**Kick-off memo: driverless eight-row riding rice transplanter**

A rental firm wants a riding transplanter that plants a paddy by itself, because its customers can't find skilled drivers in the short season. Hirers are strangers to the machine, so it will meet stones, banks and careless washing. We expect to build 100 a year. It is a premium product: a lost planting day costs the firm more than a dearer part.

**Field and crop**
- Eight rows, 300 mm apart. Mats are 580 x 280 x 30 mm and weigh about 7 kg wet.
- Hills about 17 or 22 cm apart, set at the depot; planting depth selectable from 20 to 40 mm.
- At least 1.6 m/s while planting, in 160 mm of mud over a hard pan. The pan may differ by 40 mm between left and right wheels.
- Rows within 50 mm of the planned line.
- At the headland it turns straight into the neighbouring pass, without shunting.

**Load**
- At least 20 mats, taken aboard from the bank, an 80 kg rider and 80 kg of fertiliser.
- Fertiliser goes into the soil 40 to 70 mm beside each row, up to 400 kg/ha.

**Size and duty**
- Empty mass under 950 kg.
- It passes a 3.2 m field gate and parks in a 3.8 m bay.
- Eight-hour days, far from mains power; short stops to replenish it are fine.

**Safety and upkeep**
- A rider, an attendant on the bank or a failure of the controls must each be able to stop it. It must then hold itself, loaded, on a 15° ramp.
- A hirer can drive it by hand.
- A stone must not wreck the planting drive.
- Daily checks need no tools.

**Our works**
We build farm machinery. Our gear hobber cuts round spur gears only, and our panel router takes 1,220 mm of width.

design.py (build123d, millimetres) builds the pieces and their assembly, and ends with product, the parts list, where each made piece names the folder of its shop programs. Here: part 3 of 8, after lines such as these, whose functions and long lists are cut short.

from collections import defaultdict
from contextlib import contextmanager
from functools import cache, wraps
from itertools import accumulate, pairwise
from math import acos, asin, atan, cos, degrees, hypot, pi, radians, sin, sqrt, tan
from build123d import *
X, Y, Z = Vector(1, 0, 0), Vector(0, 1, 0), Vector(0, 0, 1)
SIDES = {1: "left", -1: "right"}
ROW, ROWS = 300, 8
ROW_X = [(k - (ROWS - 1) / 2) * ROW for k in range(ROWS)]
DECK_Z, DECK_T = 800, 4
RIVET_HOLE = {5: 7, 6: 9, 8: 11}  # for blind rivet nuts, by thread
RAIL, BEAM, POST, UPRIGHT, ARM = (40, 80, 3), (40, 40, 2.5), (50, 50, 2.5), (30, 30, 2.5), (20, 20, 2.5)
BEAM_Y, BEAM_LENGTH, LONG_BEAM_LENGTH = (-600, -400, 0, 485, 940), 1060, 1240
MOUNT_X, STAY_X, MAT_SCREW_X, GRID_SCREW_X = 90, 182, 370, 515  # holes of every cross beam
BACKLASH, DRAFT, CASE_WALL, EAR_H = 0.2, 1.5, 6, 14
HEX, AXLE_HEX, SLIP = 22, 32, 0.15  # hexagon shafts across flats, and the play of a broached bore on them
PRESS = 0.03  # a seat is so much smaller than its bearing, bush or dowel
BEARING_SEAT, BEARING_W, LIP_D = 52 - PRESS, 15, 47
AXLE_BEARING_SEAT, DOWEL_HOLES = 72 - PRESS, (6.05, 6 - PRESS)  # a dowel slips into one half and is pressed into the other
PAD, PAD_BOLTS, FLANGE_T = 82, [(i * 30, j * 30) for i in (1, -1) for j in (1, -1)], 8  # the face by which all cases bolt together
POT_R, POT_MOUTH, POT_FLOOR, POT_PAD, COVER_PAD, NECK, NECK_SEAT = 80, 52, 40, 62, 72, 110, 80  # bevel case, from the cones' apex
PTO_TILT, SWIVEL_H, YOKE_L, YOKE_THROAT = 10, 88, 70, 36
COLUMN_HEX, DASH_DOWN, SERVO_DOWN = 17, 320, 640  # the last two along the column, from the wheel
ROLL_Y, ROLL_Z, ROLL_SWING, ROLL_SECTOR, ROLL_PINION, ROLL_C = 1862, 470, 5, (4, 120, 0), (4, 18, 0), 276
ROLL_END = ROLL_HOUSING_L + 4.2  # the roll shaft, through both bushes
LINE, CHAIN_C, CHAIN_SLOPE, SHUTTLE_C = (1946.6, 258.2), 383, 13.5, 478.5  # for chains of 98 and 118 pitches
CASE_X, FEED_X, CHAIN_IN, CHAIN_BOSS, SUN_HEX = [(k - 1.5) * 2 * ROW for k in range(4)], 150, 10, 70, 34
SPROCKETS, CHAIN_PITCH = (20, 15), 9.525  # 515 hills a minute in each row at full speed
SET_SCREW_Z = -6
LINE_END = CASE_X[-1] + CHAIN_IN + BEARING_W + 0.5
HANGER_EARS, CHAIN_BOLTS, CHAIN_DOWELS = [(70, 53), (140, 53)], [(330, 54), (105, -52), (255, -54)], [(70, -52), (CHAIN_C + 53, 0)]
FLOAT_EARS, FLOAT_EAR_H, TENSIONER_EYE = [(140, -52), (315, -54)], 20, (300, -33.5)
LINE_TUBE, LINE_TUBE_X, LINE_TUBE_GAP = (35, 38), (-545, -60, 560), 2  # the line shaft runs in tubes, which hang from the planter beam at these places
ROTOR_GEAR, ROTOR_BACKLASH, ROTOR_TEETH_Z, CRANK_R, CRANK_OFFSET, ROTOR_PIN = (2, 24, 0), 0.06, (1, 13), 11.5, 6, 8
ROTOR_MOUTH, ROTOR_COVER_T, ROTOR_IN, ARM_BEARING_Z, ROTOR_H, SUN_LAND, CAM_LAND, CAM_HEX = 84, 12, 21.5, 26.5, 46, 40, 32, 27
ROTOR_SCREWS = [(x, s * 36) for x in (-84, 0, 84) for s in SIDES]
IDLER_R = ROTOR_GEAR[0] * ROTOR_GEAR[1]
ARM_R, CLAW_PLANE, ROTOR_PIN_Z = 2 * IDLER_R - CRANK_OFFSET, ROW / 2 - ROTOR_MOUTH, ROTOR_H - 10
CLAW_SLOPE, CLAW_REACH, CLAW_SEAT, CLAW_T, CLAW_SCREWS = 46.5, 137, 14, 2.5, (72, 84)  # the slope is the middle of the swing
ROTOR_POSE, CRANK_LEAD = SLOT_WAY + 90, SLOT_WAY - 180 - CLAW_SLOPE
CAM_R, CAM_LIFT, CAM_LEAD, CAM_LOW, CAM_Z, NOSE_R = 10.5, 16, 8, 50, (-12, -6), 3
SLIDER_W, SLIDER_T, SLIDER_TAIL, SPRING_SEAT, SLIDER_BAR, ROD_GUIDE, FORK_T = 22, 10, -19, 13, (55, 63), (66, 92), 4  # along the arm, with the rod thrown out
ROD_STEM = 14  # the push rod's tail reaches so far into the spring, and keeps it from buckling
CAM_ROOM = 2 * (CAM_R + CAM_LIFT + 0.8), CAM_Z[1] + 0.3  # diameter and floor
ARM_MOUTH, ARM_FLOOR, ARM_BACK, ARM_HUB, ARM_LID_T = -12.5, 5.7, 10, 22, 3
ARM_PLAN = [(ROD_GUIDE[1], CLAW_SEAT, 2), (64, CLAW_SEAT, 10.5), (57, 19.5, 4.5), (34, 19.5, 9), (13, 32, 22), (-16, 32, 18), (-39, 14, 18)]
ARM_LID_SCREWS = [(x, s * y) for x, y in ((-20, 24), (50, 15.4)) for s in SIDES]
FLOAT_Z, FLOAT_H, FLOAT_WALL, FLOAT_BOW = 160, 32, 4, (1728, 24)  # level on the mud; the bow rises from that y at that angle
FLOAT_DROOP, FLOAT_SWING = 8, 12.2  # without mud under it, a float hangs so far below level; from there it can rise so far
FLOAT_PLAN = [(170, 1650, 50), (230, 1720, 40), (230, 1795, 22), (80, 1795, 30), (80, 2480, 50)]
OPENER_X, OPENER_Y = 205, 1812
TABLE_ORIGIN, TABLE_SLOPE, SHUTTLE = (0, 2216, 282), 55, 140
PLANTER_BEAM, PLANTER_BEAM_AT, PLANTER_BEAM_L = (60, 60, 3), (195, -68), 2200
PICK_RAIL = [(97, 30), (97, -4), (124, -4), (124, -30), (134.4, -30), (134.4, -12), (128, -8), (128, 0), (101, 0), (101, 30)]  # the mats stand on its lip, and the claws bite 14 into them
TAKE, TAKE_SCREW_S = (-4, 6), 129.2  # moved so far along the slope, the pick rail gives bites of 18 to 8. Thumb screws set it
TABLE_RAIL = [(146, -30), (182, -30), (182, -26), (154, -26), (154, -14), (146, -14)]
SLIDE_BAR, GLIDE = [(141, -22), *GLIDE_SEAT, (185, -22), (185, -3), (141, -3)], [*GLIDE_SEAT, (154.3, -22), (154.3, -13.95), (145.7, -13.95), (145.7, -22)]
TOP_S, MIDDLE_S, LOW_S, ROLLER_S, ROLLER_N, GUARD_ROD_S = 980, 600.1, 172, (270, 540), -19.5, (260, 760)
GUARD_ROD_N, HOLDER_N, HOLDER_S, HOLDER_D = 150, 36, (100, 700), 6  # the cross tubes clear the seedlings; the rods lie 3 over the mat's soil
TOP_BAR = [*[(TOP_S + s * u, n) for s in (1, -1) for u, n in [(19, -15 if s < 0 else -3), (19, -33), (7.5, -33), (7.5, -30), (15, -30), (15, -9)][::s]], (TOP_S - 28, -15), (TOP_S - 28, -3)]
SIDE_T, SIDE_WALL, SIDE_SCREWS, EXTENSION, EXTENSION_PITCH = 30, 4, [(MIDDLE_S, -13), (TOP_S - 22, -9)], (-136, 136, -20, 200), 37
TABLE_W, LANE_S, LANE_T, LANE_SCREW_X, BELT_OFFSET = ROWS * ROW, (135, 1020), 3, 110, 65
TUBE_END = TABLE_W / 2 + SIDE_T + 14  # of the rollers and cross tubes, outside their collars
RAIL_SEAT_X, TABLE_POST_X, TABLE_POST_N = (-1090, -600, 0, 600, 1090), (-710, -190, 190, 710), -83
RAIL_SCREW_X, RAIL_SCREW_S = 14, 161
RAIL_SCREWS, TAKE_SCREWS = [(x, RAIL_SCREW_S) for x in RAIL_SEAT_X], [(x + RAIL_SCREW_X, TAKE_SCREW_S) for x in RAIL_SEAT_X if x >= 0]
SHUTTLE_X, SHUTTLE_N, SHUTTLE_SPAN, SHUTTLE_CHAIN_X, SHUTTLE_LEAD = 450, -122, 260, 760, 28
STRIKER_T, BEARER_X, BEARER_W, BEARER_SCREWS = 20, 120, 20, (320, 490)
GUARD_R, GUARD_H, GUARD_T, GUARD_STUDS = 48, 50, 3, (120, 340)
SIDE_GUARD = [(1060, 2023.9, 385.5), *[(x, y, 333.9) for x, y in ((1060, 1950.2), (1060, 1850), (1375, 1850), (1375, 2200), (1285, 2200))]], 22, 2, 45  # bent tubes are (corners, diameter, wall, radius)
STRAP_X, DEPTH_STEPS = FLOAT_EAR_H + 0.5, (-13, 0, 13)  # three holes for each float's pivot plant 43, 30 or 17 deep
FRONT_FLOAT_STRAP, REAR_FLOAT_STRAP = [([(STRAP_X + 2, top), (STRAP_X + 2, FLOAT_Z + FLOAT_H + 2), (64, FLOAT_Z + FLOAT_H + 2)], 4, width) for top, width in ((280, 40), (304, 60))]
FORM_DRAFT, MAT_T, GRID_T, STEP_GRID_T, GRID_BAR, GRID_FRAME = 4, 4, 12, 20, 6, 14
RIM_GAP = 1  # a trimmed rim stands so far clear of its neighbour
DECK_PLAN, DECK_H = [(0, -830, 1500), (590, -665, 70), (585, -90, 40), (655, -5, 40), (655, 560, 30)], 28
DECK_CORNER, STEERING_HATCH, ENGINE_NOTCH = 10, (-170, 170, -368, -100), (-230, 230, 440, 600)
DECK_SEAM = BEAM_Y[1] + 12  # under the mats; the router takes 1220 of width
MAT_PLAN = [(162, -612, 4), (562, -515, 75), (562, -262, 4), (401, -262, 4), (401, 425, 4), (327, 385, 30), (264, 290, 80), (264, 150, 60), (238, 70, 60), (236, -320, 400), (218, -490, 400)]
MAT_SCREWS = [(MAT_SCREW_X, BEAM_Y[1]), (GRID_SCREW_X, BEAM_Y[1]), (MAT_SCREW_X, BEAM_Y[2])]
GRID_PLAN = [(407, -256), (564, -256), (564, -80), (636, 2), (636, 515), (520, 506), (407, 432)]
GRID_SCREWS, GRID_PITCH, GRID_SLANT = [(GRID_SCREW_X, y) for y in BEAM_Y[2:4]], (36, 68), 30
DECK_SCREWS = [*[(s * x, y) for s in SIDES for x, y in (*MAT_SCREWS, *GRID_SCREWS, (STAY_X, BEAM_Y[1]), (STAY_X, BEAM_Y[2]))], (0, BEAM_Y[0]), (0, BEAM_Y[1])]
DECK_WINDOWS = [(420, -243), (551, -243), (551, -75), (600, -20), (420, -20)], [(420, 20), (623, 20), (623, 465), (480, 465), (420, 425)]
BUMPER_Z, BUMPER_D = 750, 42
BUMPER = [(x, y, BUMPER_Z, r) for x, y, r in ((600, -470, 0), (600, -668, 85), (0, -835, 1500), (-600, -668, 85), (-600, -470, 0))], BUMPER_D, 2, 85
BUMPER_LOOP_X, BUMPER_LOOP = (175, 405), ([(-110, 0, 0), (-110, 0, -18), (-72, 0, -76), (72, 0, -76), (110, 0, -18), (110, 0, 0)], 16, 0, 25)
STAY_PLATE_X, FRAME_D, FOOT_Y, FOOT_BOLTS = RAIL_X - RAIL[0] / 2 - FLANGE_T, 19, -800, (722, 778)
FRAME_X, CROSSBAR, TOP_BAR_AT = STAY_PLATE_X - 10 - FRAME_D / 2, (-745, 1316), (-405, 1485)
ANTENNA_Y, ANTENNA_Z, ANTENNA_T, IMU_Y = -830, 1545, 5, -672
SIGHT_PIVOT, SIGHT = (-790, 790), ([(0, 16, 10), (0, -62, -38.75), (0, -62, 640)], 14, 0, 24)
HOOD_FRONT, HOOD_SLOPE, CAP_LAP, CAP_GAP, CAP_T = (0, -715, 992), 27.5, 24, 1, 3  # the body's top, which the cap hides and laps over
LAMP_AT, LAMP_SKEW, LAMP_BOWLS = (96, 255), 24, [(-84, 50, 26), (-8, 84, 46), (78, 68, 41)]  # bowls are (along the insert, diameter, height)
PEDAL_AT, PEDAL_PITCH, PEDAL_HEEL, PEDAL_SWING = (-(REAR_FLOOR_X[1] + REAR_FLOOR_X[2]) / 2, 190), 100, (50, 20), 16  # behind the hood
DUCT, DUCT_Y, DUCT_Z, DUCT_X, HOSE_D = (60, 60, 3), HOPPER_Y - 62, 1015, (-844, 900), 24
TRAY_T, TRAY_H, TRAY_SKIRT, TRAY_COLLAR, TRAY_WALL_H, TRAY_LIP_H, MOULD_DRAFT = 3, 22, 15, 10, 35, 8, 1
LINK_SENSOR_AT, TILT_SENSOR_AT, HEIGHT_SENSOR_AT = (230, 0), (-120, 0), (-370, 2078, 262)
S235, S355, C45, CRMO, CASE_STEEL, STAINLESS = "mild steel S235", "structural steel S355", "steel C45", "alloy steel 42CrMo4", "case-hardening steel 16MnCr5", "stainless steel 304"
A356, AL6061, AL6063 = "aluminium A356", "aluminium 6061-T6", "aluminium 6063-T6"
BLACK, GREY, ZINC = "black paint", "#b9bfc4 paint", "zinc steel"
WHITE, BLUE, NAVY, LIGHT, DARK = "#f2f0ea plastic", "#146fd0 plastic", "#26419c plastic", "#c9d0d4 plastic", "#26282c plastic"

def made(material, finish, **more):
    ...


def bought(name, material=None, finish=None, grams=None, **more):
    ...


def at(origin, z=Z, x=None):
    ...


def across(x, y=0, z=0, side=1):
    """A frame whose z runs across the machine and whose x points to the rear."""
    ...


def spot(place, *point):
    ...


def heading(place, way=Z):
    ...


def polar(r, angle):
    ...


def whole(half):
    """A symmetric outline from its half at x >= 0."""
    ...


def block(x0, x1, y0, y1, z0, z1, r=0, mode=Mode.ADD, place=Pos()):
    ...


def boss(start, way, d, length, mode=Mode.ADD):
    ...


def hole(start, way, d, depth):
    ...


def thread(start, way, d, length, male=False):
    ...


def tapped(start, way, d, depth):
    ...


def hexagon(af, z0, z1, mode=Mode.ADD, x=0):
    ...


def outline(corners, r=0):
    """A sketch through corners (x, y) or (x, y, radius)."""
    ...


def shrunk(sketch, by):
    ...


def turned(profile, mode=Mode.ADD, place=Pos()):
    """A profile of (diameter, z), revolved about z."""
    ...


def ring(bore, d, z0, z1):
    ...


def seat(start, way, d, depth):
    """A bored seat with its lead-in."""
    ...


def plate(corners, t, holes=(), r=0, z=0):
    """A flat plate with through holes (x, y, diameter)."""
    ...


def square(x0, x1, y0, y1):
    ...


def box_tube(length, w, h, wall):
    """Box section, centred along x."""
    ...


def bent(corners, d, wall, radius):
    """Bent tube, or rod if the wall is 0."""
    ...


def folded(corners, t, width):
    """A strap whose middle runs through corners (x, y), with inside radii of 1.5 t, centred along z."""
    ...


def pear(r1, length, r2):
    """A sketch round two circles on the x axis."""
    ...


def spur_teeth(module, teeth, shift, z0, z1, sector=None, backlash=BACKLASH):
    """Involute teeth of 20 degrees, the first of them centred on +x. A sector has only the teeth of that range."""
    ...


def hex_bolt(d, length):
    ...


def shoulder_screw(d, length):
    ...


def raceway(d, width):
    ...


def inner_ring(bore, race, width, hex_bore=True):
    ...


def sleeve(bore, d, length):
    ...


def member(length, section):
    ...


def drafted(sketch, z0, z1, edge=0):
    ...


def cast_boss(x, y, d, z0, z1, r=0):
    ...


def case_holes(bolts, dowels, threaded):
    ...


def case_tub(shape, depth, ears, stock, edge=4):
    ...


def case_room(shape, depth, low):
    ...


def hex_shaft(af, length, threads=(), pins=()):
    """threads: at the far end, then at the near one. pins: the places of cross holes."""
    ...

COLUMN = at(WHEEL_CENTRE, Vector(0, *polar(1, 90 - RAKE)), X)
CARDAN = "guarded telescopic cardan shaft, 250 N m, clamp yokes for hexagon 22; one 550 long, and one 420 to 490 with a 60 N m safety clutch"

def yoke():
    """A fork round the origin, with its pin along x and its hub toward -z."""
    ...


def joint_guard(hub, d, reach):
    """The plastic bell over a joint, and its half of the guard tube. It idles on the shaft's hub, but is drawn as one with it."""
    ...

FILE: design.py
@bought(CARDAN, "steel", "black paint", 380)
def make_cardan_yoke():
    with BuildPart() as p:
        yoke()
        boss((0, 0, -YOKE_THROAT - 2), -Z, 36, YOKE_L - YOKE_THROAT - 3)
        hexagon(HEX, -YOKE_L, -YOKE_THROAT, Mode.SUBTRACT)
    return p.part


@bought(CARDAN, "steel", "steel", 170)
def make_cardan_cross():
    with BuildPart() as p:
        boss((0, 0, -9.5), Z, 30, 19)
        for way in (X, -X, Y, -Y):
            turned([(0, 10), (18, 10), (18, 20), (14, 20), (14, 30), (0, 30)], place=at((0, 0, 0), way))
    return p.part


@bought(CARDAN, "steel", "black paint", 1550)
def make_cardan_tube():
    with BuildPart() as p:
        yoke()
        boss((0, 0, -YOKE_THROAT - 2), -Z, 30, 262)
        joint_guard(28, 58, 290)
        hexagon(19.1, -300, -50, Mode.SUBTRACT)
    return p.part


@bought(CARDAN, "steel", "steel", 1050)
def make_cardan_slider():
    with BuildPart() as p:
        hexagon(19, -330, -86)
        turned([(0, -88), (24, -88), (24, -75), (44, -75), (44, -55), (0, -55)])
    return p.part


@bought(CARDAN, "steel", "black paint", 1600)
def make_propeller_slider():
    with BuildPart() as p:
        yoke()
        boss((0, 0, -YOKE_THROAT - 2), -Z, 30, 40)
        hexagon(19, -420, -70)
        joint_guard(28, 52, 330)
    return p.part


@bought(CARDAN, "steel", "black paint", 770)
def make_safety_clutch():  # slips if a claw runs onto a stone; a glancing blow only bends the claw, which is a wearing part
    with BuildPart() as p:
        yoke()
        turned([(0, -YOKE_THROAT - 2), (54, -YOKE_THROAT - 2), (54, -85), (24, -85), (24, -75), (44, -75), (44, -55), (0, -55)])
        joint_guard(52, 64, 260)
    return p.part


# ---------------------------------------------------------------- planter frame
UP_SLOPE, TABLE_NORMAL = Vector(0, *polar(1, 180 - TABLE_SLOPE)), Vector(0, *polar(1, 90 - TABLE_SLOPE))
TABLE = at(TABLE_ORIGIN, TABLE_NORMAL, -X)


def beam_notch(place):
    """Cuts the planter beam's section from a plate that stands in the frame place."""
    with Locations(place.inverse() * TABLE * Pos(0, *PLANTER_BEAM_AT)):
        Box(PLANTER_BEAM_L, *PLANTER_BEAM[:2], mode=Mode.SUBTRACT)


SHUTTLE_CHAIN = at((-SHUTTLE_CHAIN_X, *LINE), X, spot(TABLE, 0, MIDDLE_S, SHUTTLE_N) - Vector(0, *LINE))
GUARD_FACE = SHUTTLE_CHAIN * Pos(0, 0, SHUTTLE_CHAIN_X - TABLE_POST_X[-1] - UPRIGHT[0] / 2 - GUARD_T)


def chain_frame(x):
    return across(x, *LINE) * Rot(0, 0, CHAIN_SLOPE)


@made(S235, BLACK)
def make_planter_beam():
    return member(PLANTER_BEAM_L, PLANTER_BEAM)


@made(S235, BLACK)
def make_chain_case_hanger():
    with BuildPart() as p:
        plate([(55, 45), (156, 45), (156, 85), (140, 104), (78, 124), (55, 112)], 6, [(x, y, 9) for x, y in HANGER_EARS], 4)
        beam_notch(chain_frame(0))
    return p.part


@made(S235, BLACK)
def make_feed_case_bracket():
    with BuildPart() as p:
        plate([(-50, -36), (36, -50), (125, 116), (110, 133), (66, 153), (-36, 50)], FLANGE_T, [(0, 0, 44), *[(*tuple(spot(Rot(0, 0, -PTO_TILT), x, y))[:2], 9) for x, y in PAD_BOLTS]], 8)
        beam_notch(across(0, *LINE))
    return p.part


@made(S235, BLACK)
def make_roll_cheek():
    with BuildPart() as p:
        plate([(10, -66), (160, -117, 15), (185, -97), (180, -41), (30, 42, 15), (10, 42)], FLANGE_T)
        beam_notch(across(0, ROLL_Y, ROLL_Z))
    return p.part


@made(S355, BLACK)
def make_roll_plate():
    with BuildPart() as p:
        spur_teeth(*ROLL_SECTOR, 0, 10, range(56, 65))
        plate([(-50, -72), (50, -72), (50, 48), (-205, 48), (-205, -48)], 10, [(0, 0, 38.2)], 10)
        ear_threads(TILT_SENSOR_AT, 64, 10, 10)
    return p.part


@made(S355, BLACK)
def make_roll_shaft():
    with BuildPart() as p:
        turned([(0, -14), (38, -14), (38, 0), (40, 0), (40, ROLL_END - 1), (38, ROLL_END), (0, ROLL_END)])
        tapped((0, 0, ROLL_END), -Z, 10, 24)
    return p.part


def stud(d, length, size=6, depth=16):
    with BuildPart() as p:
        boss((0, 0, 0), Z, d, length)
        tapped((0, 0, length), -Z, size, depth)
    return p.part


@made(S355, BLACK)
def make_roll_pinion():
    with BuildPart() as p:
        spur_teeth(*ROLL_PINION, 0, 10)
        hexagon(COLUMN_HEX + 0.2, 0, 10, Mode.SUBTRACT)
    return p.part


@made(S235, BLACK)
def make_rail_seat():
    with BuildPart() as p:
        plate(square(-25, 25, -45, 50), FLANGE_T, r=5)
        tapped((0, 0, FLANGE_T), -Z, 6, FLANGE_T)
        with BuildSketch() as slots:
            with Locations(whole([(RAIL_SCREW_X, TAKE_SCREW_S - RAIL_SCREW_S + sum(TAKE) / 2)])):
                SlotOverall(TAKE[1] - TAKE[0] + 6, 6.4, 90)
        window(slots.sketch)
    return p.part


TABLE_POST_S = PLANTER_BEAM_AT[0] + PLANTER_BEAM[0] / 2, TOP_S + 25


@made(S235, BLACK)
def make_table_post():
    with BuildPart() as p:
        box_tube(TABLE_POST_S[1] - TABLE_POST_S[0], *UPRIGHT)
        hole((TOP_S - sum(TABLE_POST_S) / 2, 0, 15), -Z, RIVET_HOLE[6], UPRIGHT[2])
        for s in SIDES:
            hole((MIDDLE_S + s * 28 - sum(TABLE_POST_S) / 2, 0, 15), -Z, 9, 30)
    return p.part


@made("acetal (POM)", WHITE)
def make_table_shoe():
    with BuildPart() as p:
        turned([(6.6, 0), (26, 0), (26, 34.8), (14, 34.8), (14, 38.3), (26, 38.3), (26, 48), (6.6, 48)])
    return p.part


def handed(tube, side):
    return [(side * c[0], *c[1:]) for c in tube[0]], *tube[1:]


def tube_piece(tube):
    with BuildPart() as p:
        bent(*tube)
    return p.part


@made(S355, GREY)
def make_left_side_guard():
    return tube_piece(SIDE_GUARD)


@made(S355, GREY)
def make_right_side_guard():
    return tube_piece(handed(SIDE_GUARD, -1))


# ---------------------------------------------------------------- chain cases and rotors
def chain_ears(spots, threaded):
    return [(x, -y if threaded else y) for x, y in spots]


def chain_case_body(threaded, stock=0):
    with BuildPart() as p:
        case_tub(pear(43, CHAIN_C, 46), CHAIN_IN + 2, chain_ears([*HANGER_EARS, *CHAIN_BOLTS, *CHAIN_DOWELS], threaded), stock, 2)
        for x, y in chain_ears(FLOAT_EARS, threaded):
            cast_boss(x, y, 24, -stock, FLOAT_EAR_H)
        for x in (0, CHAIN_C):
            cast_boss(x, 0, 66, CHAIN_IN, CHAIN_BOSS + stock)
    return p.part


def chain_case_room(low=0):
    return case_room(pear(38, CHAIN_C, 41), CHAIN_IN, low)


def chain_case(threaded):
    with BuildPart() as p:
        add(chain_case_body(threaded))
        add(chain_case_room(), mode=Mode.SUBTRACT)
        for x, depth in ((0, CHAIN_BOSS), (CHAIN_C, BEARING_W + 2)):
            seat((x, 0, CHAIN_IN), Z, BEARING_SEAT, BEARING_W)
            hole((x, 0, CHAIN_IN), Z, LIP_D, depth)
        hexagon(SUN_HEX, CHAIN_IN, CHAIN_BOSS, Mode.SUBTRACT, CHAIN_C)
        case_holes(chain_ears([*HANGER_EARS, *CHAIN_BOLTS], threaded), chain_ears(CHAIN_DOWELS, threaded), threaded)
        for (x, y), d in zip(chain_ears(FLOAT_EARS, threaded), (5, 8.1)):
            hole((x, y, 0), Z, d, FLOAT_EAR_H)
        if threaded:
            hole((*chain_ears([TENSIONER_EYE], threaded)[0], CHAIN_IN), Z, DOWEL_HOLES[1], EAR_H)
    return p.part


def chain_band(centres):
    """A roller chain, drawn as one band."""
    large, small = map(pitch_radius, SPROCKETS)
    with BuildPart() as p:
        extrude(pear(large + 4.1, centres, small + 4.1), 5.4, both=True)
        extrude(pear(large + 1.25, centres, small + 1.25), 2.86, both=True, mode=Mode.SUBTRACT)
        extrude(pear(large - 4.1, centres, small - 4.1), 5.4, both=True, mode=Mode.SUBTRACT)
    return p.part


@made(A356, "aluminium")
def make_chain_case():
    return chain_case(True)


@made(A356, "aluminium")
def make_chain_case_cover():
    return chain_case(False)


def pitch_radius(teeth):
    return CHAIN_PITCH / 2 / sin(pi / teeth)


def sprocket(teeth):
    with BuildPart() as p:
        with BuildSketch():
            Circle(pitch_radius(teeth) + 1.2)
            with PolarLocations(pitch_radius(teeth), teeth):
                Circle(3.3, mode=Mode.SUBTRACT)
        extrude(amount=2.65, both=True)
        boss((0, 0, -CHAIN_IN), Z, 33, 2 * CHAIN_IN)
        hexagon(HEX, -CHAIN_IN, CHAIN_IN, Mode.SUBTRACT)
        tapped((0, HEX / 2, SET_SCREW_Z), Y, 5, 5.5)
    return p.part


@bought("sprocket 06B-1, 20 teeth, hexagon bore 22, tapped M5", "steel", "steel", 140)
def make_line_sprocket():
    return sprocket(SPROCKETS[0])


@bought("sprocket 06B-1, 15 teeth, hexagon bore 22, tapped M5", "steel", "steel", 95)
def make_rotor_sprocket():
    return sprocket(SPROCKETS[1])


@bought("roller chain 06B-1, simplex, 98 pitches", "steel", "grey steel", 385)
def make_chain():
    return chain_band(CHAIN_C)


@bought("roller chain 06B-1, simplex, 118 pitches", "steel", "grey steel", 460)
def make_shuttle_chain():
    return chain_band(SHUTTLE_C)


@bought("bowed blade tensioner for 06B chain, nylon on spring steel, 160 long, free height 28", "plastic", "black plastic", 25, flexible=True)
def make_chain_tensioner():  # as the slack strand presses it flat
    u, v = TENSIONER_EYE
    with BuildPart() as p:
        extrude(outline([(u, v + 1), (215, -30.3, 900), (140, -37.4), (140, -39), (215, -31.9, 900), (u, v - 0.6)]), 5.5, both=True)
        boss((u, v, 0.2 - CHAIN_IN), Z, 9, 2 * CHAIN_IN - 0.4)
        hole((u, v, -CHAIN_IN), Z, 6.1, 2 * CHAIN_IN)
    return p.part


LINE_TUBE_ENDS = [(GUARD_FACE.position.X + GUARD_T, CASE_X[1] - CHAIN_BOSS), (CASE_X[1] + CHAIN_BOSS, FEED_X - POT_PAD - FLANGE_T), (CASE_X[2] + CHAIN_BOSS, CASE_X[3] - CHAIN_BOSS)]

def line_tube(k):
    return sleeve(*LINE_TUBE, round(LINE_TUBE_ENDS[k][1] - LINE_TUBE_ENDS[k][0]) - 2 * LINE_TUBE_GAP)


@made(S235, BLACK)
def make_right_line_tube():
    return line_tube(0)


@made(S235, BLACK)
def make_middle_line_tube():
    return line_tube(1)


@made(S235, BLACK)
def make_left_line_tube():
    return line_tube(2)


@made(S235, BLACK)
def make_line_tube_lug():
    with BuildPart() as p:
        plate([(-40, -8, 26), (8, -40, 26), (112, 128), (74, 153)], 5, [(0, 0, LINE_TUBE[1] + 0.3)])
        beam_notch(across(0, *LINE))
    return p.part


@made(STAINLESS, "stainless steel")
def make_line_shaft():  # too long to be coned: it is threaded behind a pilot cone, screwed into its end for the purpose
    return hex_shaft(HEX, 2 * LINE_END, [10, 10])


@made(C45, ZINC)
def make_rotor_shaft():
    return hex_shaft(HEX, 2 * (ROTOR_MOUTH + ROTOR_H), pins=[ROTOR_MOUTH + ROTOR_H + s * (ROTOR_MOUTH + ROTOR_PIN_Z) for s in SIDES])


def rotor_teeth():
    spur_teeth(*ROTOR_GEAR, *ROTOR_TEETH_Z, backlash=ROTOR_BACKLASH)


@made(CASE_STEEL, "blackened steel")
def make_sun_gear():  # its hexagon clocks it in the chain case, with a tooth on each corner
    shoulder = CHAIN_BOSS - ROTOR_MOUTH
    with BuildPart() as p:
        rotor_teeth()
        turned([(0, shoulder), (SUN_LAND, shoulder), (SUN_LAND, ROTOR_TEETH_Z[0]), (0, ROTOR_TEETH_Z[0])])
        hexagon(SUN_HEX + 0.04, shoulder - 25, shoulder)
        hole((0, 0, ROTOR_TEETH_Z[1]), -Z, 27, 60)
    return p.part


@made(CASE_STEEL, "blackened steel")
def make_idler_gear():
    with BuildPart() as p:
        rotor_teeth()
        boss((0, 0, 0.1), Z, 20, ROTOR_IN - 0.3)
        hole((0, 0, 0), Z, ROTOR_PIN + 0.04, ROTOR_IN)
    return p.part


@made(CASE_STEEL, "blackened steel")
def make_planet_gear():
    half = ROTOR_PIN / 2 + 0.02
    with BuildPart() as p:
        rotor_teeth()
        boss((0, 0, 0.1), Z, 42, ROTOR_IN - 0.2)
        hole((0, 0, 0), Z, 2 * half, ROTOR_IN)
        block(-25, 25, -half, half, ROTOR_TEETH_Z[1] + 0.5, ROTOR_IN, mode=Mode.SUBTRACT)
    return p.part


@made(CASE_STEEL, "blackened steel")
def make_planet_shaft():  # the arm's shaft; its crank disc is shut in between the bearing and the planet
    end = CLAW_PLANE + ARM_HUB
    with BuildPart() as p:
        turned([(0, ROTOR_IN), (31.4, ROTOR_IN), (31.4, ARM_BEARING_Z - 0.5), (19, ARM_BEARING_Z - 0.5), (19, ARM_BEARING_Z), (15.01, ARM_BEARING_Z), (15.01, end - 1), (13, end), (0, end)])
        boss((CRANK_R, 0, ROTOR_IN), -Z, ROTOR_PIN, ROTOR_IN - ROTOR_TEETH_Z[1] - 1)
        hole((0, -8, end - 6), Y, 5, 16)
    return p.part


def rotor_plan(r, reach=2 * IDLER_R):
    return Pos(-reach, 0) * pear(r, 2 * reach, r)


def rotor_case_body(stock=0):
    with BuildPart() as p:
        drafted(rotor_plan(33), -stock, ROTOR_IN + 5, 2)
        drafted(rotor_plan(23, ARM_R), ROTOR_IN + 4, ROTOR_H + stock)
        for x, y in ROTOR_SCREWS:
            cast_boss(x, y, 14, -stock, EAR_H)
    return p.part


def rotor_case_room(low=0):
    return case_room(rotor_plan(28), ROTOR_IN, low)


@made(A356, "aluminium")
def make_rotor_case():
    with BuildPart() as p:
        add(rotor_case_body())
        add(rotor_case_room(), mode=Mode.SUBTRACT)
        hexagon(HEX + SLIP, ROTOR_IN, ROTOR_H, Mode.SUBTRACT)
        hole((0, -30, ROTOR_PIN_Z), Y, 5, 60)
        for s in SIDES:
            hole((s * IDLER_R, 0, ROTOR_IN), Z, ROTOR_PIN - PRESS, ROTOR_H)
            seat((s * ARM_R, 0, ROTOR_IN), Z, 31.98, ARM_BEARING_Z + 13 - ROTOR_IN)
            hexagon(CAM_HEX + 0.1, ROTOR_IN, ROTOR_H, Mode.SUBTRACT, s * ARM_R)
        for x, y in ROTOR_SCREWS:
            tapped((x, y, 0), Z, 5, EAR_H)
    return p.part


@made(AL6061, "aluminium")
def make_rotor_cover():
    with BuildPart() as p:
        plate(whole([(100, -43), (129, -14), (129, 14), (100, 43)]), ROTOR_COVER_T,
              [(0, 0, 44), *[(x, y, 5.5) for x, y in ROTOR_SCREWS], *[(s * k * IDLER_R, 0, ROTOR_PIN + play) for s in SIDES for k, play in ((1, 0.04), (2, -PRESS))]], 20)
        seat((0, 0, 0), Z, 52, 7)
    return p.part


@bought("hardened dowel pin ISO 8734 8 x 55", "steel", "steel", 21)
def make_idler_pin():  # also locates the cover
    return sleeve(0, ROTOR_PIN, 55)


@bought("hardened dowel pin ISO 8734 8 x 24", "steel", "steel", 9)
def make_planet_pin():
    return sleeve(0, ROTOR_PIN, 24)


def push_cam(side):
    """A snail: a step, a low dwell, half a turn of rise, and a high dwell. Its hexagon clocks it in the rotor case, with the step toward the rotor's axis."""
    top, face = CAM_R + CAM_LIFT, ROTOR_H - CLAW_PLANE

    def point(r, angle):
        return Vector(polar(r, side * (CAM_LEAD - angle)))

    with BuildPart() as p:
        with BuildSketch(Plane.XY.offset(CAM_Z[0])) as track:
            with BuildLine():
                ThreePointArc(*[point(CAM_R, k * CAM_LOW / 2) for k in range(3)])
                ThreePointArc(point(CAM_R, CAM_LOW), point(sqrt(CAM_R * top), CAM_LOW + 90), point(top, CAM_LOW + 180))
                ThreePointArc(point(top, CAM_LOW + 180), point(top, 300), point(top, 0))
                Line(point(top, 0), point(CAM_R, 0))
            make_face()
            fillet(track.vertices().sort_by_distance(point(CAM_R, 0))[0], NOSE_R - 0.4)
        extrude(amount=CAM_Z[1] - CAM_Z[0], dir=Z)
        boss((0, 0, face), Z, CAM_LAND, CAM_Z[0] - face)
        hexagon(CAM_HEX, face - 6, face)
        hole((0, 0, 0), -Z, 15.1, 30)
    return p.part


@made(CASE_STEEL, "blackened steel")
def make_left_push_cam():
    return push_cam(1)


@made(CASE_STEEL, "blackened steel")
def make_right_push_cam():
    return push_cam(-1)


def lengthwise(half):
    """An outline that is symmetric about the x axis."""
    return [*half, *[(x, -y, *r) for x, y, *r in half[::-1]]]


def arm_room():
    """The room of the cam and the slider, round the lug that seats the spring."""
    half, r = SLIDER_W / 2 + 0.2, CAM_ROOM[0] / 2
    with BuildSketch() as room:
        Circle(r)
        add(outline(lengthwise([(ROD_GUIDE[0], half, 4.2), (SLIDER_TAIL - CAM_LIFT - 0.8, half, 11)])))
        add(outline(square(SPRING_SEAT - 4.5, SPRING_SEAT, -6, 6)), mode=Mode.SUBTRACT)
    return room.sketch


def planting_arm(side):
    """A closed case, filled with grease."""
    pin_way = Vector(polar(1, side * CRANK_LEAD + 90))
    with BuildPart() as p:
        plate(lengthwise(ARM_PLAN), ARM_BACK - ARM_MOUTH, z=ARM_MOUTH)
        boss((0, 0, ARM_BACK), Z, 26, ARM_HUB - ARM_BACK)
        extrude(Pos(0, 0, ARM_MOUTH) * arm_room(), ARM_FLOOR - ARM_MOUTH, dir=Z, mode=Mode.SUBTRACT)
        hole((0, 0, ARM_MOUTH), Z, CAM_ROOM[0], CAM_ROOM[1] - ARM_MOUTH)
        hole((0, 0, ARM_FLOOR), Z, 15.05, ARM_HUB)
        hole(Z * (ARM_HUB - 6) - pin_way * 13, pin_way, 5, 26)
        hole((ROD_GUIDE[1], 0, 0), -X, 10, ROD_GUIDE[1] - ROD_GUIDE[0])
        turned([(0, 0), (14, 0), (14, 4), (0, 8.2)], Mode.SUBTRACT, at((ROD_GUIDE[1], 0, 0), -X))  # seat of the wiper
        for x in CLAW_SCREWS:
            tapped((x, -CLAW_SEAT * side, 0), Y * side, 5, 10)
        for x, y in ARM_LID_SCREWS:
            tapped((x, y, ARM_MOUTH), Z, 3, 8)
    return p.part


@made(AL6061, "aluminium")
def make_arm_lid():
    with BuildPart() as p:
        plate(lengthwise([(ROD_GUIDE[0] + 5, CLAW_SEAT, 2), *ARM_PLAN[1:]]), ARM_LID_T, [(x, y, 3.4) for x, y in ARM_LID_SCREWS])
        boss((0, 0, 0), Z, 49, 6.5)
        hole((0, 0, 0), Z, 36, 6.5)
        seat((0, 0, 6.5), -Z, 42, 5)
    return p.part


@made(AL6061, "aluminium")
def make_left_planting_arm():
    return planting_arm(1)


@made(AL6061, "aluminium")
def make_right_planting_arm():
    return planting_arm(-1)


@made("stainless steel 420", "stainless steel")
def make_claw():
    with BuildPart() as p:
        plate(lengthwise([(ROD_GUIDE[0], 7), (CLAW_REACH, 7), (CLAW_REACH, 5.5), (CLAW_REACH - 14, 3), (CLAW_REACH - 30, 3, 2)]), CLAW_T, [(x, 0, 5.5) for x in CLAW_SCREWS])
    return p.part


@made(S355, "blackened steel")
def make_push_slider():
    """A frame round the arm's shaft and the spring. The spring pushes its front bar, and the cam holds it back by the hardened pin in its tail."""
    with BuildPart() as p:
        plate(lengthwise([(SLIDER_BAR[1], SLIDER_W / 2, 4), (SLIDER_TAIL, SLIDER_W / 2, 10.9)]), SLIDER_T, [(-CAM_R - NOSE_R, 0, DOWEL_HOLES[1])], z=-SLIDER_T / 2)
        window(outline(lengthwise([(SLIDER_BAR[0], 8, 2), (-8.4, 8, 7.9)])))
        tapped((SLIDER_BAR[1], 0, 0), -X, 6, SLIDER_BAR[1] - SLIDER_BAR[0])
    return p.part


@made("stainless steel 420", "stainless steel")
def make_push_rod():
    end = CLAW_REACH - SLIDER_BAR[1]
    with BuildPart() as p:
        turned([(0, -8 - ROD_STEM), (2.6, -8 - ROD_STEM), (4.6, -6 - ROD_STEM), (4.6, -8), (6, -8), (6, -1.5), (4.6, -1.5), (4.6, 0), (8, 0), (8, end - FORK_T), (6.04, end - FORK_T), (6.04, end - 0.5), (5, end), (0, end)])
        thread((0, 0, -1.5), -Z, 6, 6.5, male=True)
    return p.part


@made(STAINLESS, "stainless steel")
def make_push_fork():  # sweeps the claw's underside; its tongue runs between the tines
    with BuildPart() as p:
        plate(lengthwise([(-7, 7, 3), (CLAW_SEAT - 0.4, 7), (CLAW_SEAT - 0.4, 2.6), (CLAW_SEAT + CLAW_T, 2.6)]), FORK_T, [(0, 0, 6)])
    return p.part


PUSH_SPRING = dict(wire=1.2, outer=10.8, active_coils=16, free_length=60, fitted_length=SLIDER_BAR[0] - CAM_LIFT - SPRING_SEAT)  # 43 N held back, 23 N thrown out


@made("stainless spring steel 301", "stainless steel")
def make_push_rod_spring():
    return sleeve(PUSH_SPRING["outer"] - 2 * PUSH_SPRING["wire"], PUSH_SPRING["outer"], PUSH_SPRING["fitted_length"])


# ---------------------------------------------------------------- floats
def float_side(low, high):
    """The float's side view, between two heights over its sole."""
    knee, rise = FLOAT_BOW

    def level(z):
        bend = knee + z * tan(radians(rise / 2))
        return [(2600, z), (bend, z, 60 + FLOAT_H - z), (bend - 200, z + 200 * tan(radians(rise)))]

    return Plane.YZ * outline([*level(high), *level(low)[::-1]])


def float_body(inset):
    plan = outline(whole(FLOAT_PLAN))
    with BuildPart() as p:
        extrude(Pos(0, 0, -10) * (shrunk(plan, inset) if inset else plan), 150, dir=Z)
        extrude(float_side(inset, FLOAT_H - inset), 300, both=True, mode=Mode.INTERSECT)
        walls, decks = ({e for f in p.faces() if (abs(f.normal_at().Z) < 0.1) == upright for e in f.edges()} for upright in (True, False))
        fillet(list(walls & decks), 12 - inset)
    return p.part


STRAP_EARS = [spot(chain_frame(0), *ear) for ear in FLOAT_EARS]
FLOAT_SCREW_X, FLOAT_SCREW_Y, OPENER_SCREWS = 50, 19, whole([(140, 1770)])
STRAP_SCREWS = whole([(FLOAT_SCREW_X, y) for y in (STRAP_EARS[0].Y, STRAP_EARS[1].Y - FLOAT_SCREW_Y, STRAP_EARS[1].Y + FLOAT_SCREW_Y)])
FLOAT_SCREWS = STRAP_SCREWS + OPENER_SCREWS
STRAP_WINDOW = STRAP_EARS[0].Z - 22, round((STRAP_EARS[1] + (STRAP_EARS[0] - STRAP_EARS[1]).rotate(Axis.X, -FLOAT_DROOP)).Z + 2.55, 1), -10, 10


@made("HDPE", LIGHT)
def make_float():
    with BuildPart() as p:
        add(float_body(0))
        add(float_body(FLOAT_WALL), mode=Mode.SUBTRACT)
        for x, y in FLOAT_SCREWS:
            hole((x, y, FLOAT_H), -Z, RIVET_HOLE[6], FLOAT_WALL)
    return p.part


@made(S355, BLACK)
def make_front_float_strap():  # its window rides on a pin of the chain case, and carries the bow when the planter is lifted
    with BuildPart() as p:
        folded(*FRONT_FLOAT_STRAP)
        hole((FLOAT_SCREW_X, FLOAT_Z + FLOAT_H, 0), Y, 6.6, 4)
        window(outline(square(*STRAP_WINDOW), 2), at((STRAP_X, 0, 0), X, Y), 5)
    return p.part


@made(S355, BLACK)
def make_rear_float_strap():  # the float's pivot
    with BuildPart() as p:
        folded(*REAR_FLOAT_STRAP)
        for s in SIDES:
            hole((FLOAT_SCREW_X, FLOAT_Z + FLOAT_H, s * FLOAT_SCREW_Y), Y, 6.6, 4)
        for step in DEPTH_STEPS:
            hole((STRAP_X, STRAP_EARS[1].Z + step, 0), X, 8.3, 4)
    return p.part


@bought("shoulder screw ISO 7379 8 x 50, M6", "stainless steel", "stainless steel", 27)
def make_float_pivot():
    return shoulder_screw(8, 50)


@made(S235, BLACK)
def make_opener_bar():
    with BuildPart() as p:
        plate(whole([(227, 1752), (227, OPENER_Y + 21), (183, OPENER_Y + 21), (165, 1786)]), 4, [*[(x, y, 6.6) for x, y in OPENER_SCREWS], *[(s * OPENER_X, OPENER_Y, HOSE_D + 4.3) for s in SIDES]], 8)
    return p.part


@made(S235, BLACK)
def make_opener():
    with BuildPart() as p:
        ring(HOSE_D, HOSE_D + 4, -15, 115)
        split(bisect_by=Plane((0, 0, 0), z_dir=(0, -1, 1)))
    return p.part


# ---------------------------------------------------------------- seedling table
def profile_bar(section, length):
    extrude(Plane.YZ * outline(section), length / 2, both=True)


def lane_threads(s, depth):
    for x in ROW_X:
        for side in SIDES:
            tapped((x + side * LANE_SCREW_X, s, -3), -Z, 6, depth)


def end_threads(s, n):
    for side in SIDES:
        tapped((side * TABLE_W / 2, s, n), X * -side, 6, 30)


def pick_slots(side):
    return [outline(square(x - 16, x + 16, 90, 123), 6) for x in ROW_X if x * side > 0]


def pick_rail(side):
    with BuildPart() as p:
        profile_bar(PICK_RAIL, TABLE_W + 2 * SHUTTLE)
        split(bisect_by=Plane((0, 0, 0), z_dir=X * side))
        for slot in pick_slots(side):
            extrude(Pos(0, 0, -5) * slot, 40, mode=Mode.SUBTRACT)
        for x, s in flipped(TAKE_SCREWS, side):
            tapped((x, s, -30), Z, 6, 11)
    return p.part


@made(AL6063, "aluminium")
def make_left_pick_rail():
    return pick_rail(-1)


@made(AL6063, "aluminium")
def make_right_pick_rail():
    return pick_rail(1)


@made(AL6063, "aluminium")
def make_table_rail():
    with BuildPart() as p:
        profile_bar(TABLE_RAIL, TABLE_W + 2 * SHUTTLE)
        for x, s in RAIL_SCREWS:
            hole((x, s, -26), -Z, 8, 4)
    return p.part


@made(AL6063, "aluminium")
def make_slide_bar():
    with BuildPart() as p:
        profile_bar(SLIDE_BAR, TABLE_W)
        lane_threads(LOW_S, 19)
    return p.part


@bought("push-in glide channel for an 8 mm rail, UHMW polyethylene, by the metre", "HDPE", WHITE, 130)
def make_glide_channel():
    with BuildPart() as p:
        profile_bar(GLIDE, TABLE_W)
    return p.part


@made(AL6063, "aluminium")
def make_middle_bar():
    with BuildPart() as p:
        block(-TABLE_W / 2, TABLE_W / 2, MIDDLE_S - 15, MIDDLE_S + 15, -23, -3)
        for x in ROW_X:
            hole((x, MIDDLE_S, -3), -Z, 6.6, 20) if x == SHUTTLE_X else tapped((x, MIDDLE_S, -3), -Z, 6, 20)
        end_threads(*SIDE_SCREWS[0])
    return p.part


@made(AL6063, "#26419c paint")
def make_top_bar():
    with BuildPart() as p:
        profile_bar(TOP_BAR, TABLE_W)
        lane_threads(TOP_S, 6)
        end_threads(*SIDE_SCREWS[1])
    return p.part


def trough(half, high, lean, y0, y1, grow):
    """The form of a channel, lying on its rim: the floor is at z = 0 + grow, and the sides lean out by lean."""
    with BuildPart() as p:
        edge = half + grow * tan(radians(45 - lean / 2))
        extrude(Plane.XZ.offset(-y0) * outline(whole([(edge + (high + grow) * tan(radians(lean)), -high), (edge, grow, 4 + grow)])), y1 - y0, dir=Y)
    return p.part


def lane_form(grow=0, more=0):
    return trough(ROW / 2 - 8, 42 + more, 5, LANE_S[0] - more, LANE_S[1] + more, grow)


@made("ASA", "#d8d6cc plastic")
def make_table_lane():
    with BuildPart() as p:
        add(lane_form(LANE_T))
        add(lane_form(0, 5), mode=Mode.SUBTRACT)
        for x in (-BELT_OFFSET, BELT_OFFSET):
            extrude(outline(square(x - 35.3, x + 35.3, ROLLER_S[0] - 22, ROLLER_S[1] + 22), 6), 3, mode=Mode.SUBTRACT)
        extrude(outline(square(-10, 10, ROLLER_S[1] - 22, ROLLER_S[1] + 46), 6), 3, mode=Mode.SUBTRACT)
        for x, s in ((0, MIDDLE_S), *[(-BEARER_X, s) for s in BEARER_SCREWS], *[(side * LANE_SCREW_X, s) for side in SIDES for s in (LOW_S, TOP_S)]):
            hole((x, s, 0), Z, 6.6, 3)
    return p.part


@made("PP", DARK)
def make_lane_extension():
    left, right, _, top = EXTENSION
    root, cross, behind = LANE_S[1] - TOP_S + 2, 104, Rot(0, 180, 0)
    with BuildPart() as p:
        plate(square(*EXTENSION), TRAY_T, [(s * LANE_SCREW_X, 0, 7) for s in SIDES], 16)
        window(Sketch([outline(square(k * EXTENSION_PITCH - 13, k * EXTENSION_PITCH + 13, *ends)).face() for k in range(-3, 4) for ends in ((root + 8, cross - 3), (cross + 3, top - 16))]))
        add(behind * moulded_wall(outline(square(left, right, root, top), 16), 14))
        add([behind * tub(outline(square(x - 1.2, x + 1.2, root + 1.5, top - 1.5)), 10, 0, draft=MOULD_DRAFT) for x in ((k + 0.5) * EXTENSION_PITCH for k in range(-3, 3))])
        add([Pos(x, 0, TRAY_T) * tub(outline(square(-1.2, 1.2, -15, cross)), 5, 0, draft=MOULD_DRAFT) for x in ((k + 0.5) * EXTENSION_PITCH for k in range(-4, 4))])
    return p.part


def table_side_body(inset=0):
    posts = [(s + u, n, 28) for s in GUARD_ROD_S[::-1] for u, n in ((52, 50), (31, GUARD_ROD_N + 31), (-31, GUARD_ROD_N + 31), (-52, 50))]
    plan = outline([(158, -21), (228, -21), (245, -49), (ROLLER_S[1] + 40, -49, 100), (LANE_S[1], -36, 30), (LANE_S[1], 50, 30), *posts, (158, 50)], 16)
    with BuildPart() as p:
        extrude(shrunk(plan, inset) if inset else plan, SIDE_T / 2 - inset, both=True)
        fillet(p.edges().filter_by(Plane.XY), SIDE_T / 2 - 1.5 - inset)
    return p.part


@made("HDPE", NAVY)
def make_table_side():
    with BuildPart() as p:
        add(table_side_body())
        add(table_side_body(SIDE_WALL), mode=Mode.SUBTRACT)
        for s, n, d in (*[(s, n, 7) for s, n in SIDE_SCREWS], *[(s, GUARD_ROD_N, 30.5) for s in GUARD_ROD_S], *[(s, ROLLER_N, 30.5) for s in ROLLER_S]):
            hole((s, n, SIDE_T / 2), -Z, d, SIDE_T)
    return p.part


@made(AL6063, "aluminium")
def make_mat_guard_rod():
    with BuildPart() as p:
        ring(24, 30, -TUBE_END, TUBE_END)
        for x in HOLDER_X:
            hole((0, 0, x), X, HOLDER_D + 0.1, 15)
    return p.part


HOLDER_X = [x + s * BELT_OFFSET for x in ROW_X for s in SIDES]
HOLDER_LEGS = [Vector(0, foot - top, HOLDER_N - GUARD_ROD_N).normalized() for top, foot in zip(GUARD_ROD_S, HOLDER_S)]


def under_guard_rod(k):
    return tuple(Vector(0, GUARD_ROD_S[k], GUARD_ROD_N) + HOLDER_LEGS[k] * 10)


MAT_HOLDER = [under_guard_rod(0), *[(0, s, HOLDER_N) for s in HOLDER_S], under_guard_rod(1)], HOLDER_D, 0, 18


@made(AL6063, "aluminium")
def make_mat_holder():  # lies down the lane between the stems, and keeps the mat from buckling
    return tube_piece(MAT_HOLDER)


@made(AL6063, "aluminium")
def make_belt_roller():
    return sleeve(24, 30, 2 * TUBE_END)


@made("acetal (POM)", WHITE)
def make_roller_bearer():
    """Holds both belt rollers up and apart."""
    with BuildPart() as p:
        plate(square(ROLLER_S[0] - 23, ROLLER_S[1] + 23, -43, -LANE_T), BEARER_W, r=3)
        for s in ROLLER_S:
            window(outline(square(s - 15.3, s + 15.3, ROLLER_N - 15.3, 20), 15))
        for s in BEARER_SCREWS:
            tapped((s, -LANE_T, BEARER_W / 2), -Y, 6, 20)
    return p.part


def chain_guard_form(inset=0, more=0):
    return tub(outline(square(-GUARD_R, SHUTTLE_C + GUARD_R, -GUARD_R, GUARD_R), GUARD_R - 5), GUARD_H, 8, inset, more)


def guard_slot():
    return outline(square(-GUARD_R - 30, 15, -15, 15), 12)


@made("ASA", DARK)
def make_chain_guard():
    with BuildPart() as p:
        add(chain_guard_form())
        add(chain_guard_form(GUARD_T, 5), mode=Mode.SUBTRACT)
        trim_rim()
        window(guard_slot())
        for x in GUARD_STUDS:
            hole((x, 0, 0), Z, 7, GUARD_H)
    return p.part


@made(S235, BLACK)
def make_guard_plate():
    with BuildPart() as p:
        plate(square(-GUARD_R, SHUTTLE_C + GUARD_R, -GUARD_R, GUARD_R), GUARD_T, [(0, 0, 30)], GUARD_R - 5)
        window(Pos(SHUTTLE_C, 0) * Rot(0, 0, heading(SHUTTLE_CHAIN, Y).get_angle(-TABLE_NORMAL)) * outline(square(-15, 15, -15, 80), 10))
    return p.part


@made(S235, BLACK)
def make_guard_stud():
    return stud(14, GUARD_H - GUARD_T)


@made(S235, BLACK)
def make_height_sensor_lug():
    y, z = HEIGHT_SENSOR_AT[1:]
    with BuildPart() as p:
        plate([(y - 42, z - 14), (y + 42, z - 14), (y + 42, z + 14), (y - 3, z + 122), (y - 60, z + 122)], 5, r=6)
        beam_notch(across(0))
        ear_threads((y, z), 64, 5, 5)
    return p.part


@bought("shaft collar 30 x 45 x 12, one-piece clamp", "aluminium", "aluminium", 28)
def make_roller_collar():
    return sleeve(30, 45, 12)


@bought("ribbed plug for a 30 x 3 tube", "rubber", "black rubber", 4)
def make_roller_plug():
    with BuildPart() as p:
        turned([(0, -7), (24.6, -7), (24.6, 0), (30, 0), (30, 3), (0, 3)])
    return p.part


@bought("endless studded seedling feed belt 70 x 5 x 610", "rubber", "black rubber", 260)
def make_feed_belt():  # stretched 4% over its rollers, which gives 40 N in each strand
    with BuildPart() as p:
        for r, mode in ((20, Mode.ADD), (14.9, Mode.SUBTRACT)):
            extrude(pear(r, ROLLER_S[1] - ROLLER_S[0], r), 35, both=True, mode=mode)
    return p.part


RATCHET = "indexing one-way clutch, clamp hub 30, with striker lever and return spring"


@bought(RATCHET, "steel", ZINC, 80)
def make_feed_ratchet_lever():
    with BuildPart() as p:
        boss((0, 0, -6), Z, 44, 12)
        boss((0, -15, 0), -Y, 10, 32)
        block(-38, -10, 11.5, -LANE_T - ROLLER_N, -5, 5)
        turned([(0, 6), (0, -6), *[(d, z - 6) for d, z in raceway(33.1, 12)]], Mode.SUBTRACT)
    return p.part


@bought(RATCHET, "steel", "steel", 32)
def make_feed_ratchet_hub():
    return inner_ring(30, 33, 12, hex_bore=False)


@made(S235, ZINC)
def make_feed_striker():
    """Its ramp lifts the ratchet's lever by 46 degrees at the end of the table's stroke, which feeds the mats 14."""
    reach = SHUTTLE_SPAN - SHUTTLE
    with BuildPart() as p:
        plate([(-15, 42), (-15, -85), (reach + 34, -85), (reach + 34, -70), (reach + 2, -38), (30, -38), (15, -23), (15, 42)], STRIKER_T, r=3)
        for s in SIDES:
            tapped((0, s * 28, STRIKER_T), -Z, 8, STRIKER_T)
    return p.part


REVERSER = "self-reversing lead screw unit, stroke 280, lead 28, with bearing blocks and follower nut"


@bought(REVERSER, "aluminium", "aluminium", 1300)
def make_shuttle_frame():
    with BuildPart() as p:
        for s in SIDES:
            block(-40, 40, -24, 24, s * SHUTTLE_SPAN - 15, s * SHUTTLE_SPAN + 15)
            boss((0, 0, s * (SHUTTLE + 25)), Z * s, 36, SHUTTLE_SPAN - SHUTTLE - 25)
            hole((0, 0, s * SHUTTLE_SPAN - 5.1), Z, 34.2, 10.2)
            for u in (-28, 28):
                hole((u, 24, s * SHUTTLE_SPAN), -Y, 9, 48)
        block(-40, -26, -24, -10, 15 - SHUTTLE_SPAN, SHUTTLE_SPAN - 15)
        hole((0, 0, -300), Z, 26.1, 600)
    return p.part


@bought(REVERSER, "steel", "steel", 2450)
def make_shuttle_screw():  # its crossed grooves are not drawn
    with BuildPart() as p:
        boss((0, 0, -SHUTTLE_SPAN - 15), Z, 26, 2 * SHUTTLE_SPAN + 55)
        for s in SIDES:
            boss((0, 0, s * SHUTTLE_SPAN - 5), Z, 34, 10)
        hexagon(HEX, SHUTTLE_SPAN + 40, SHUTTLE_SPAN + 40 + 2 * CHAIN_IN)
    return p.part


@bought(REVERSER, "aluminium", "aluminium", 520)
def make_shuttle_nut():
    top = -23 - SHUTTLE_N
    with BuildPart() as p:
        block(-22, 22, -22, 22, -25, 25)
        block(-25, 15, 22, top, -14, 14)
        hole((0, 0, -25), Z, 26.1, 50)
        tapped((0, top, 0), -Y, 6, 16)
    return p.part


# ---------------------------------------------------------------- deck
def tub(plan, high, r, inset=0, more=0, draft=FORM_DRAFT):
    """A drafted form on z = 0. With inset it is the room under a sheet of that thickness, which runs on below the rim by more."""
    by = inset / cos(radians(draft)) - more * tan(radians(draft))
    with BuildPart() as p:
        extrude(Pos(0, 0, -more) * (shrunk(plan, by) if by else plan), high + more - inset, dir=Z, taper=draft)
        if r:
            fillet(p.edges().group_by(Axis.Z)[-1], r - inset)
    return p.part


def trim_rim(z=0, gap=RIM_GAP):
    split(bisect_by=Plane.XY.offset(z + gap))


def window(sketch, place=Pos(), depth=300):
    extrude(place * sketch, depth, both=True, mode=Mode.SUBTRACT)


def flipped(corners, side):
    return [(side * c[0], *c[1:]) for c in corners]


def deck_form(inset=0, more=0):
    return tub(outline(whole(DECK_PLAN)), DECK_H, 16, inset, more)


def deck_panel(way):
    with BuildPart() as p:
        add(deck_form())
        add(deck_form(DECK_T, 5), mode=Mode.SUBTRACT)
        for corners in (square(*STEERING_HATCH), square(*ENGINE_NOTCH), *[flipped(w, s) for w in DECK_WINDOWS for s in SIDES]):
            window(outline(corners, DECK_CORNER))
        for x, y in DECK_SCREWS + whole([(MOUNT_X, BEAM_Y[2])]):
            hole((x, y, 0), Z, 9 if abs(x) == MOUNT_X else 7, DECK_H)
        for x, d in whole([(0, 20), (PEDAL_PITCH / 2, 7)]):
            hole((PEDAL_AT[0] + x, PEDAL_AT[1], 0), Z, d, DECK_H)
        split(bisect_by=Plane((0, DECK_SEAM, 0), z_dir=way).offset(RIM_GAP))
    return p.part


@made("ASA", LIGHT)
def make_front_deck():
    return deck_panel(-Y)


@made("ASA", LIGHT)
def make_deck():
    return deck_panel(Y)


def floor_mat(side):
    plan = outline(flipped(MAT_PLAN, side))
    field = shrunk(plan, 24)
    with BuildPart() as p:
        extrude(plan, MAT_T)
        treads = [Pos(side * x, y, MAT_T) * Rot(0, 0, side * (40 if k % 2 else -40)) * outline(square(-24, 24, -2.5, 2.5))
                  for k, x in enumerate(range(235, 560, 60)) for y in range(-560 + 30 * (k % 2), 400, 60)
                  if field.is_inside((side * x, y)) and abs(y - MAT_PLAN[3][1] - 8) > 20 and all(hypot(x - u, y - v) > 34 for u, v in MAT_SCREWS)]
        extrude([tread.face() for tread in treads], 1.5)
        block(0, side * MAT_PLAN[3][0], MAT_PLAN[3][1] + 6, MAT_PLAN[3][1] + 10, MAT_T - 1.5, 2 * MAT_T, mode=Mode.SUBTRACT)  # seam between the front and the side field
        for x, y in MAT_SCREWS:
            hole((side * x, y, 0), Z, 7, MAT_T)
    return p.part


@made("rubber EPDM", "#5a82c8 plastic")
def make_left_floor_mat():
    return floor_mat(1)


@made("rubber EPDM", "#5a82c8 plastic")
def make_right_floor_mat():
    return floor_mat(-1)


def grating(corners, r, fixings, pitch, slant=0, t=STEP_GRID_T):
    plan = outline(corners, r)
    field, box, rise = shrunk(plan, GRID_FRAME) - [Pos(x, y) * Face(Wire.make_circle(11)) for x, y in fixings], plan.bounding_box(), tan(radians(slant))
    w, h = (pitch[0] - GRID_BAR) / 2, (pitch[1] - GRID_BAR * hypot(1, rise)) / 2
    cell = outline([(x, y + x * rise) for x, y in square(-w, w, -h, h)]).face()
    columns, rows = round((box.size.X - 2 * GRID_FRAME) / pitch[0]), round((box.size.Y - 2 * GRID_FRAME) / pitch[1]) + 4 * bool(slant)
    places = [((i - (columns - 1) / 2) * pitch[0], (j - (rows - 1) / 2) * pitch[1]) for i in range(columns) for j in range(rows)]
    cells = Sketch([Pos(box.center()) * Pos(x, y + x * rise) * cell for x, y in places]) & field
    with BuildPart() as p:
        extrude(plan, t)
        extrude([face for face in cells.faces() if face.area > 3.5 * face.outer_wire().length], t, dir=Z, mode=Mode.SUBTRACT)
        for x, y in fixings:
            hole((x, y, 0), Z, 7, t)
    return p.part


@made("PP", NAVY)
def make_deck_grid():
    return grating(GRID_PLAN, 6, GRID_SCREWS, GRID_PITCH, GRID_SLANT, GRID_T)


# ---------------------------------------------------------------- bumper, antenna frame and centre sight
def bumper_y(x):
    """The bumper's centre line in its middle bow."""
    (wide, side, _, _), (_, apex, _, r) = BUMPER[0][1:3]
    return apex + r * hypot(1, (side - apex) / wide) - sqrt(r * r - x * x)


@made(S235, GREY)
def make_bumper():
    return tube_piece(BUMPER)


@made(S235, GREY)
def make_bumper_loop():
    return tube_piece(BUMPER_LOOP)


@made(S235, BLACK)
def make_bumper_stay():
    y, low = round(bumper_y(STAY_PLATE_X + FLANGE_T / 2), 1), BUMPER_Z - BUMPER_D / 2
    with BuildPart() as p:
        plate([(-560, 690), (-560, 745), (y + 22.6, 755, 3), (y + 22.6, low, 21), (y - 22.6, low, 21), (y - 22.6, 790, 3), (FOOT_Y - 11, 790), (FOOT_Y - 11, 708), (y, 690)], FLANGE_T, r=8)
        for z in FOOT_BOLTS:
            tapped((FOOT_Y, z, FLANGE_T), -Z, 6, FLANGE_T)
    return p.part


FRAME_KNEE = (CROSSBAR[0] + (CROSSBAR[0] - FOOT_Y) * 0.08, CROSSBAR[1] + (CROSSBAR[1] - 830) * 0.08)

ANTENNA_FRAME = whole([(FRAME_X, FOOT_Y, 708), (FRAME_X, FOOT_Y, 830), (FRAME_X, *FRAME_KNEE), (FRAME_X, *TOP_BAR_AT)]), FRAME_D, 2, 40


@made(S355, BLACK)
def make_antenna_frame():
    with BuildPart() as p:
        bent(*ANTENNA_FRAME)
        for z in FOOT_BOLTS:
            hole((-300, FOOT_Y, z), X, 12.2, 600)
    return p.part


@made(S235, BLACK)
def make_frame_spacer():
    return sleeve(7, 12, STAY_PLATE_X - FRAME_X + FRAME_D / 2)


@made(S235, BLACK)
def make_frame_crossbar():
    return sleeve(FRAME_D - 4, FRAME_D, 2 * FRAME_X - FRAME_D)


@made(S235, BLACK)
def make_antenna_mast():
    return member(ANTENNA_Z - ANTENNA_T - CROSSBAR[1] - FRAME_D / 2, UPRIGHT)


def ear_threads(centre, pitch, top, t):
    for s in SIDES:
        tapped((centre[0] + s * pitch / 2, centre[1], top), -Z, 5, t)


@made(S235, BLACK)
def make_antenna_plate():
    with BuildPart() as p:
        plate(whole([(28, ANTENNA_Y - 28), (28, IMU_Y - 50), (70, IMU_Y - 14), (70, IMU_Y + 14)]), ANTENNA_T, [(0, ANTENNA_Y, 16.5)], 8)
        ear_threads((0, IMU_Y), 120, ANTENNA_T, ANTENNA_T)
    return p.part


@bought("RTK GNSS survey antenna, 190 across", "plastic", "white plastic", 520)
def make_antenna():  # 5/8-11 UNC survey mount
    with BuildPart() as p:
        turned([(0, 0), (56, 0), (70, 18), (184, 24), (190, 28), (190, 40), (180, 42), (172, 62, 22), (70, 75, 120), (0, 75)])
        tapped((0, 0, 0), Z, 15.875, 20)
    return p.part


@bought("hexagon bolt 5/8-11 UNC x 3/4", "stainless steel", "stainless steel", 60)
def make_antenna_bolt():
    thread((0, 0, 0), -Z, 15.875, 19, male=True)
    return hex_bolt(15.875, 19)


@made(S235, BLACK)
def make_sight_lug():
    low = BUMPER_Z + BUMPER_D / 2 - SIGHT_PIVOT[1]
    with BuildPart() as p:
        plate([(-16, low - 14), (7, low - 14), (7, 14, 6), (-16, 14, 10)], FLANGE_T)
        hole((round(bumper_y(11), 1) - SIGHT_PIVOT[0], BUMPER_Z - SIGHT_PIVOT[1], 0), Z, BUMPER_D + 0.3, FLANGE_T)
        tapped((0, 0, FLANGE_T), -Z, 6, FLANGE_T)
    return p.part


@made(S355, BLACK)
def make_sight_rod():
    with BuildPart() as p:
        bent(*SIGHT)
        hole((-10, 0, 0), X, 6.2, 20)
    return p.part


@bought("push-on grip 24 x 155, for 14 mm rod", "rubber", "#d81e28 plastic", 55)
def make_sight_tip():
    with BuildPart() as p:
        turned([(13.4, 0), (24, 0), (24, 155, 6), (0, 155), (0, 105), (13.4, 105)])
    return p.part


# ---------------------------------------------------------------- hood
SLOPE, DASH = Pos(HOOD_FRONT) * Rot(HOOD_SLOPE, 0, 0), COLUMN * Pos(0, 0, -DASH_DOWN)
ON_DECK = Pos(0, 0, DECK_Z)
LAMPS = [SLOPE * Pos(s * LAMP_AT[0], LAMP_AT[1]) * Rot(0, 0, 90 - s * LAMP_SKEW) for s in SIDES]
LAMP_SCREWS = [(-40, 0), (40, 0)]
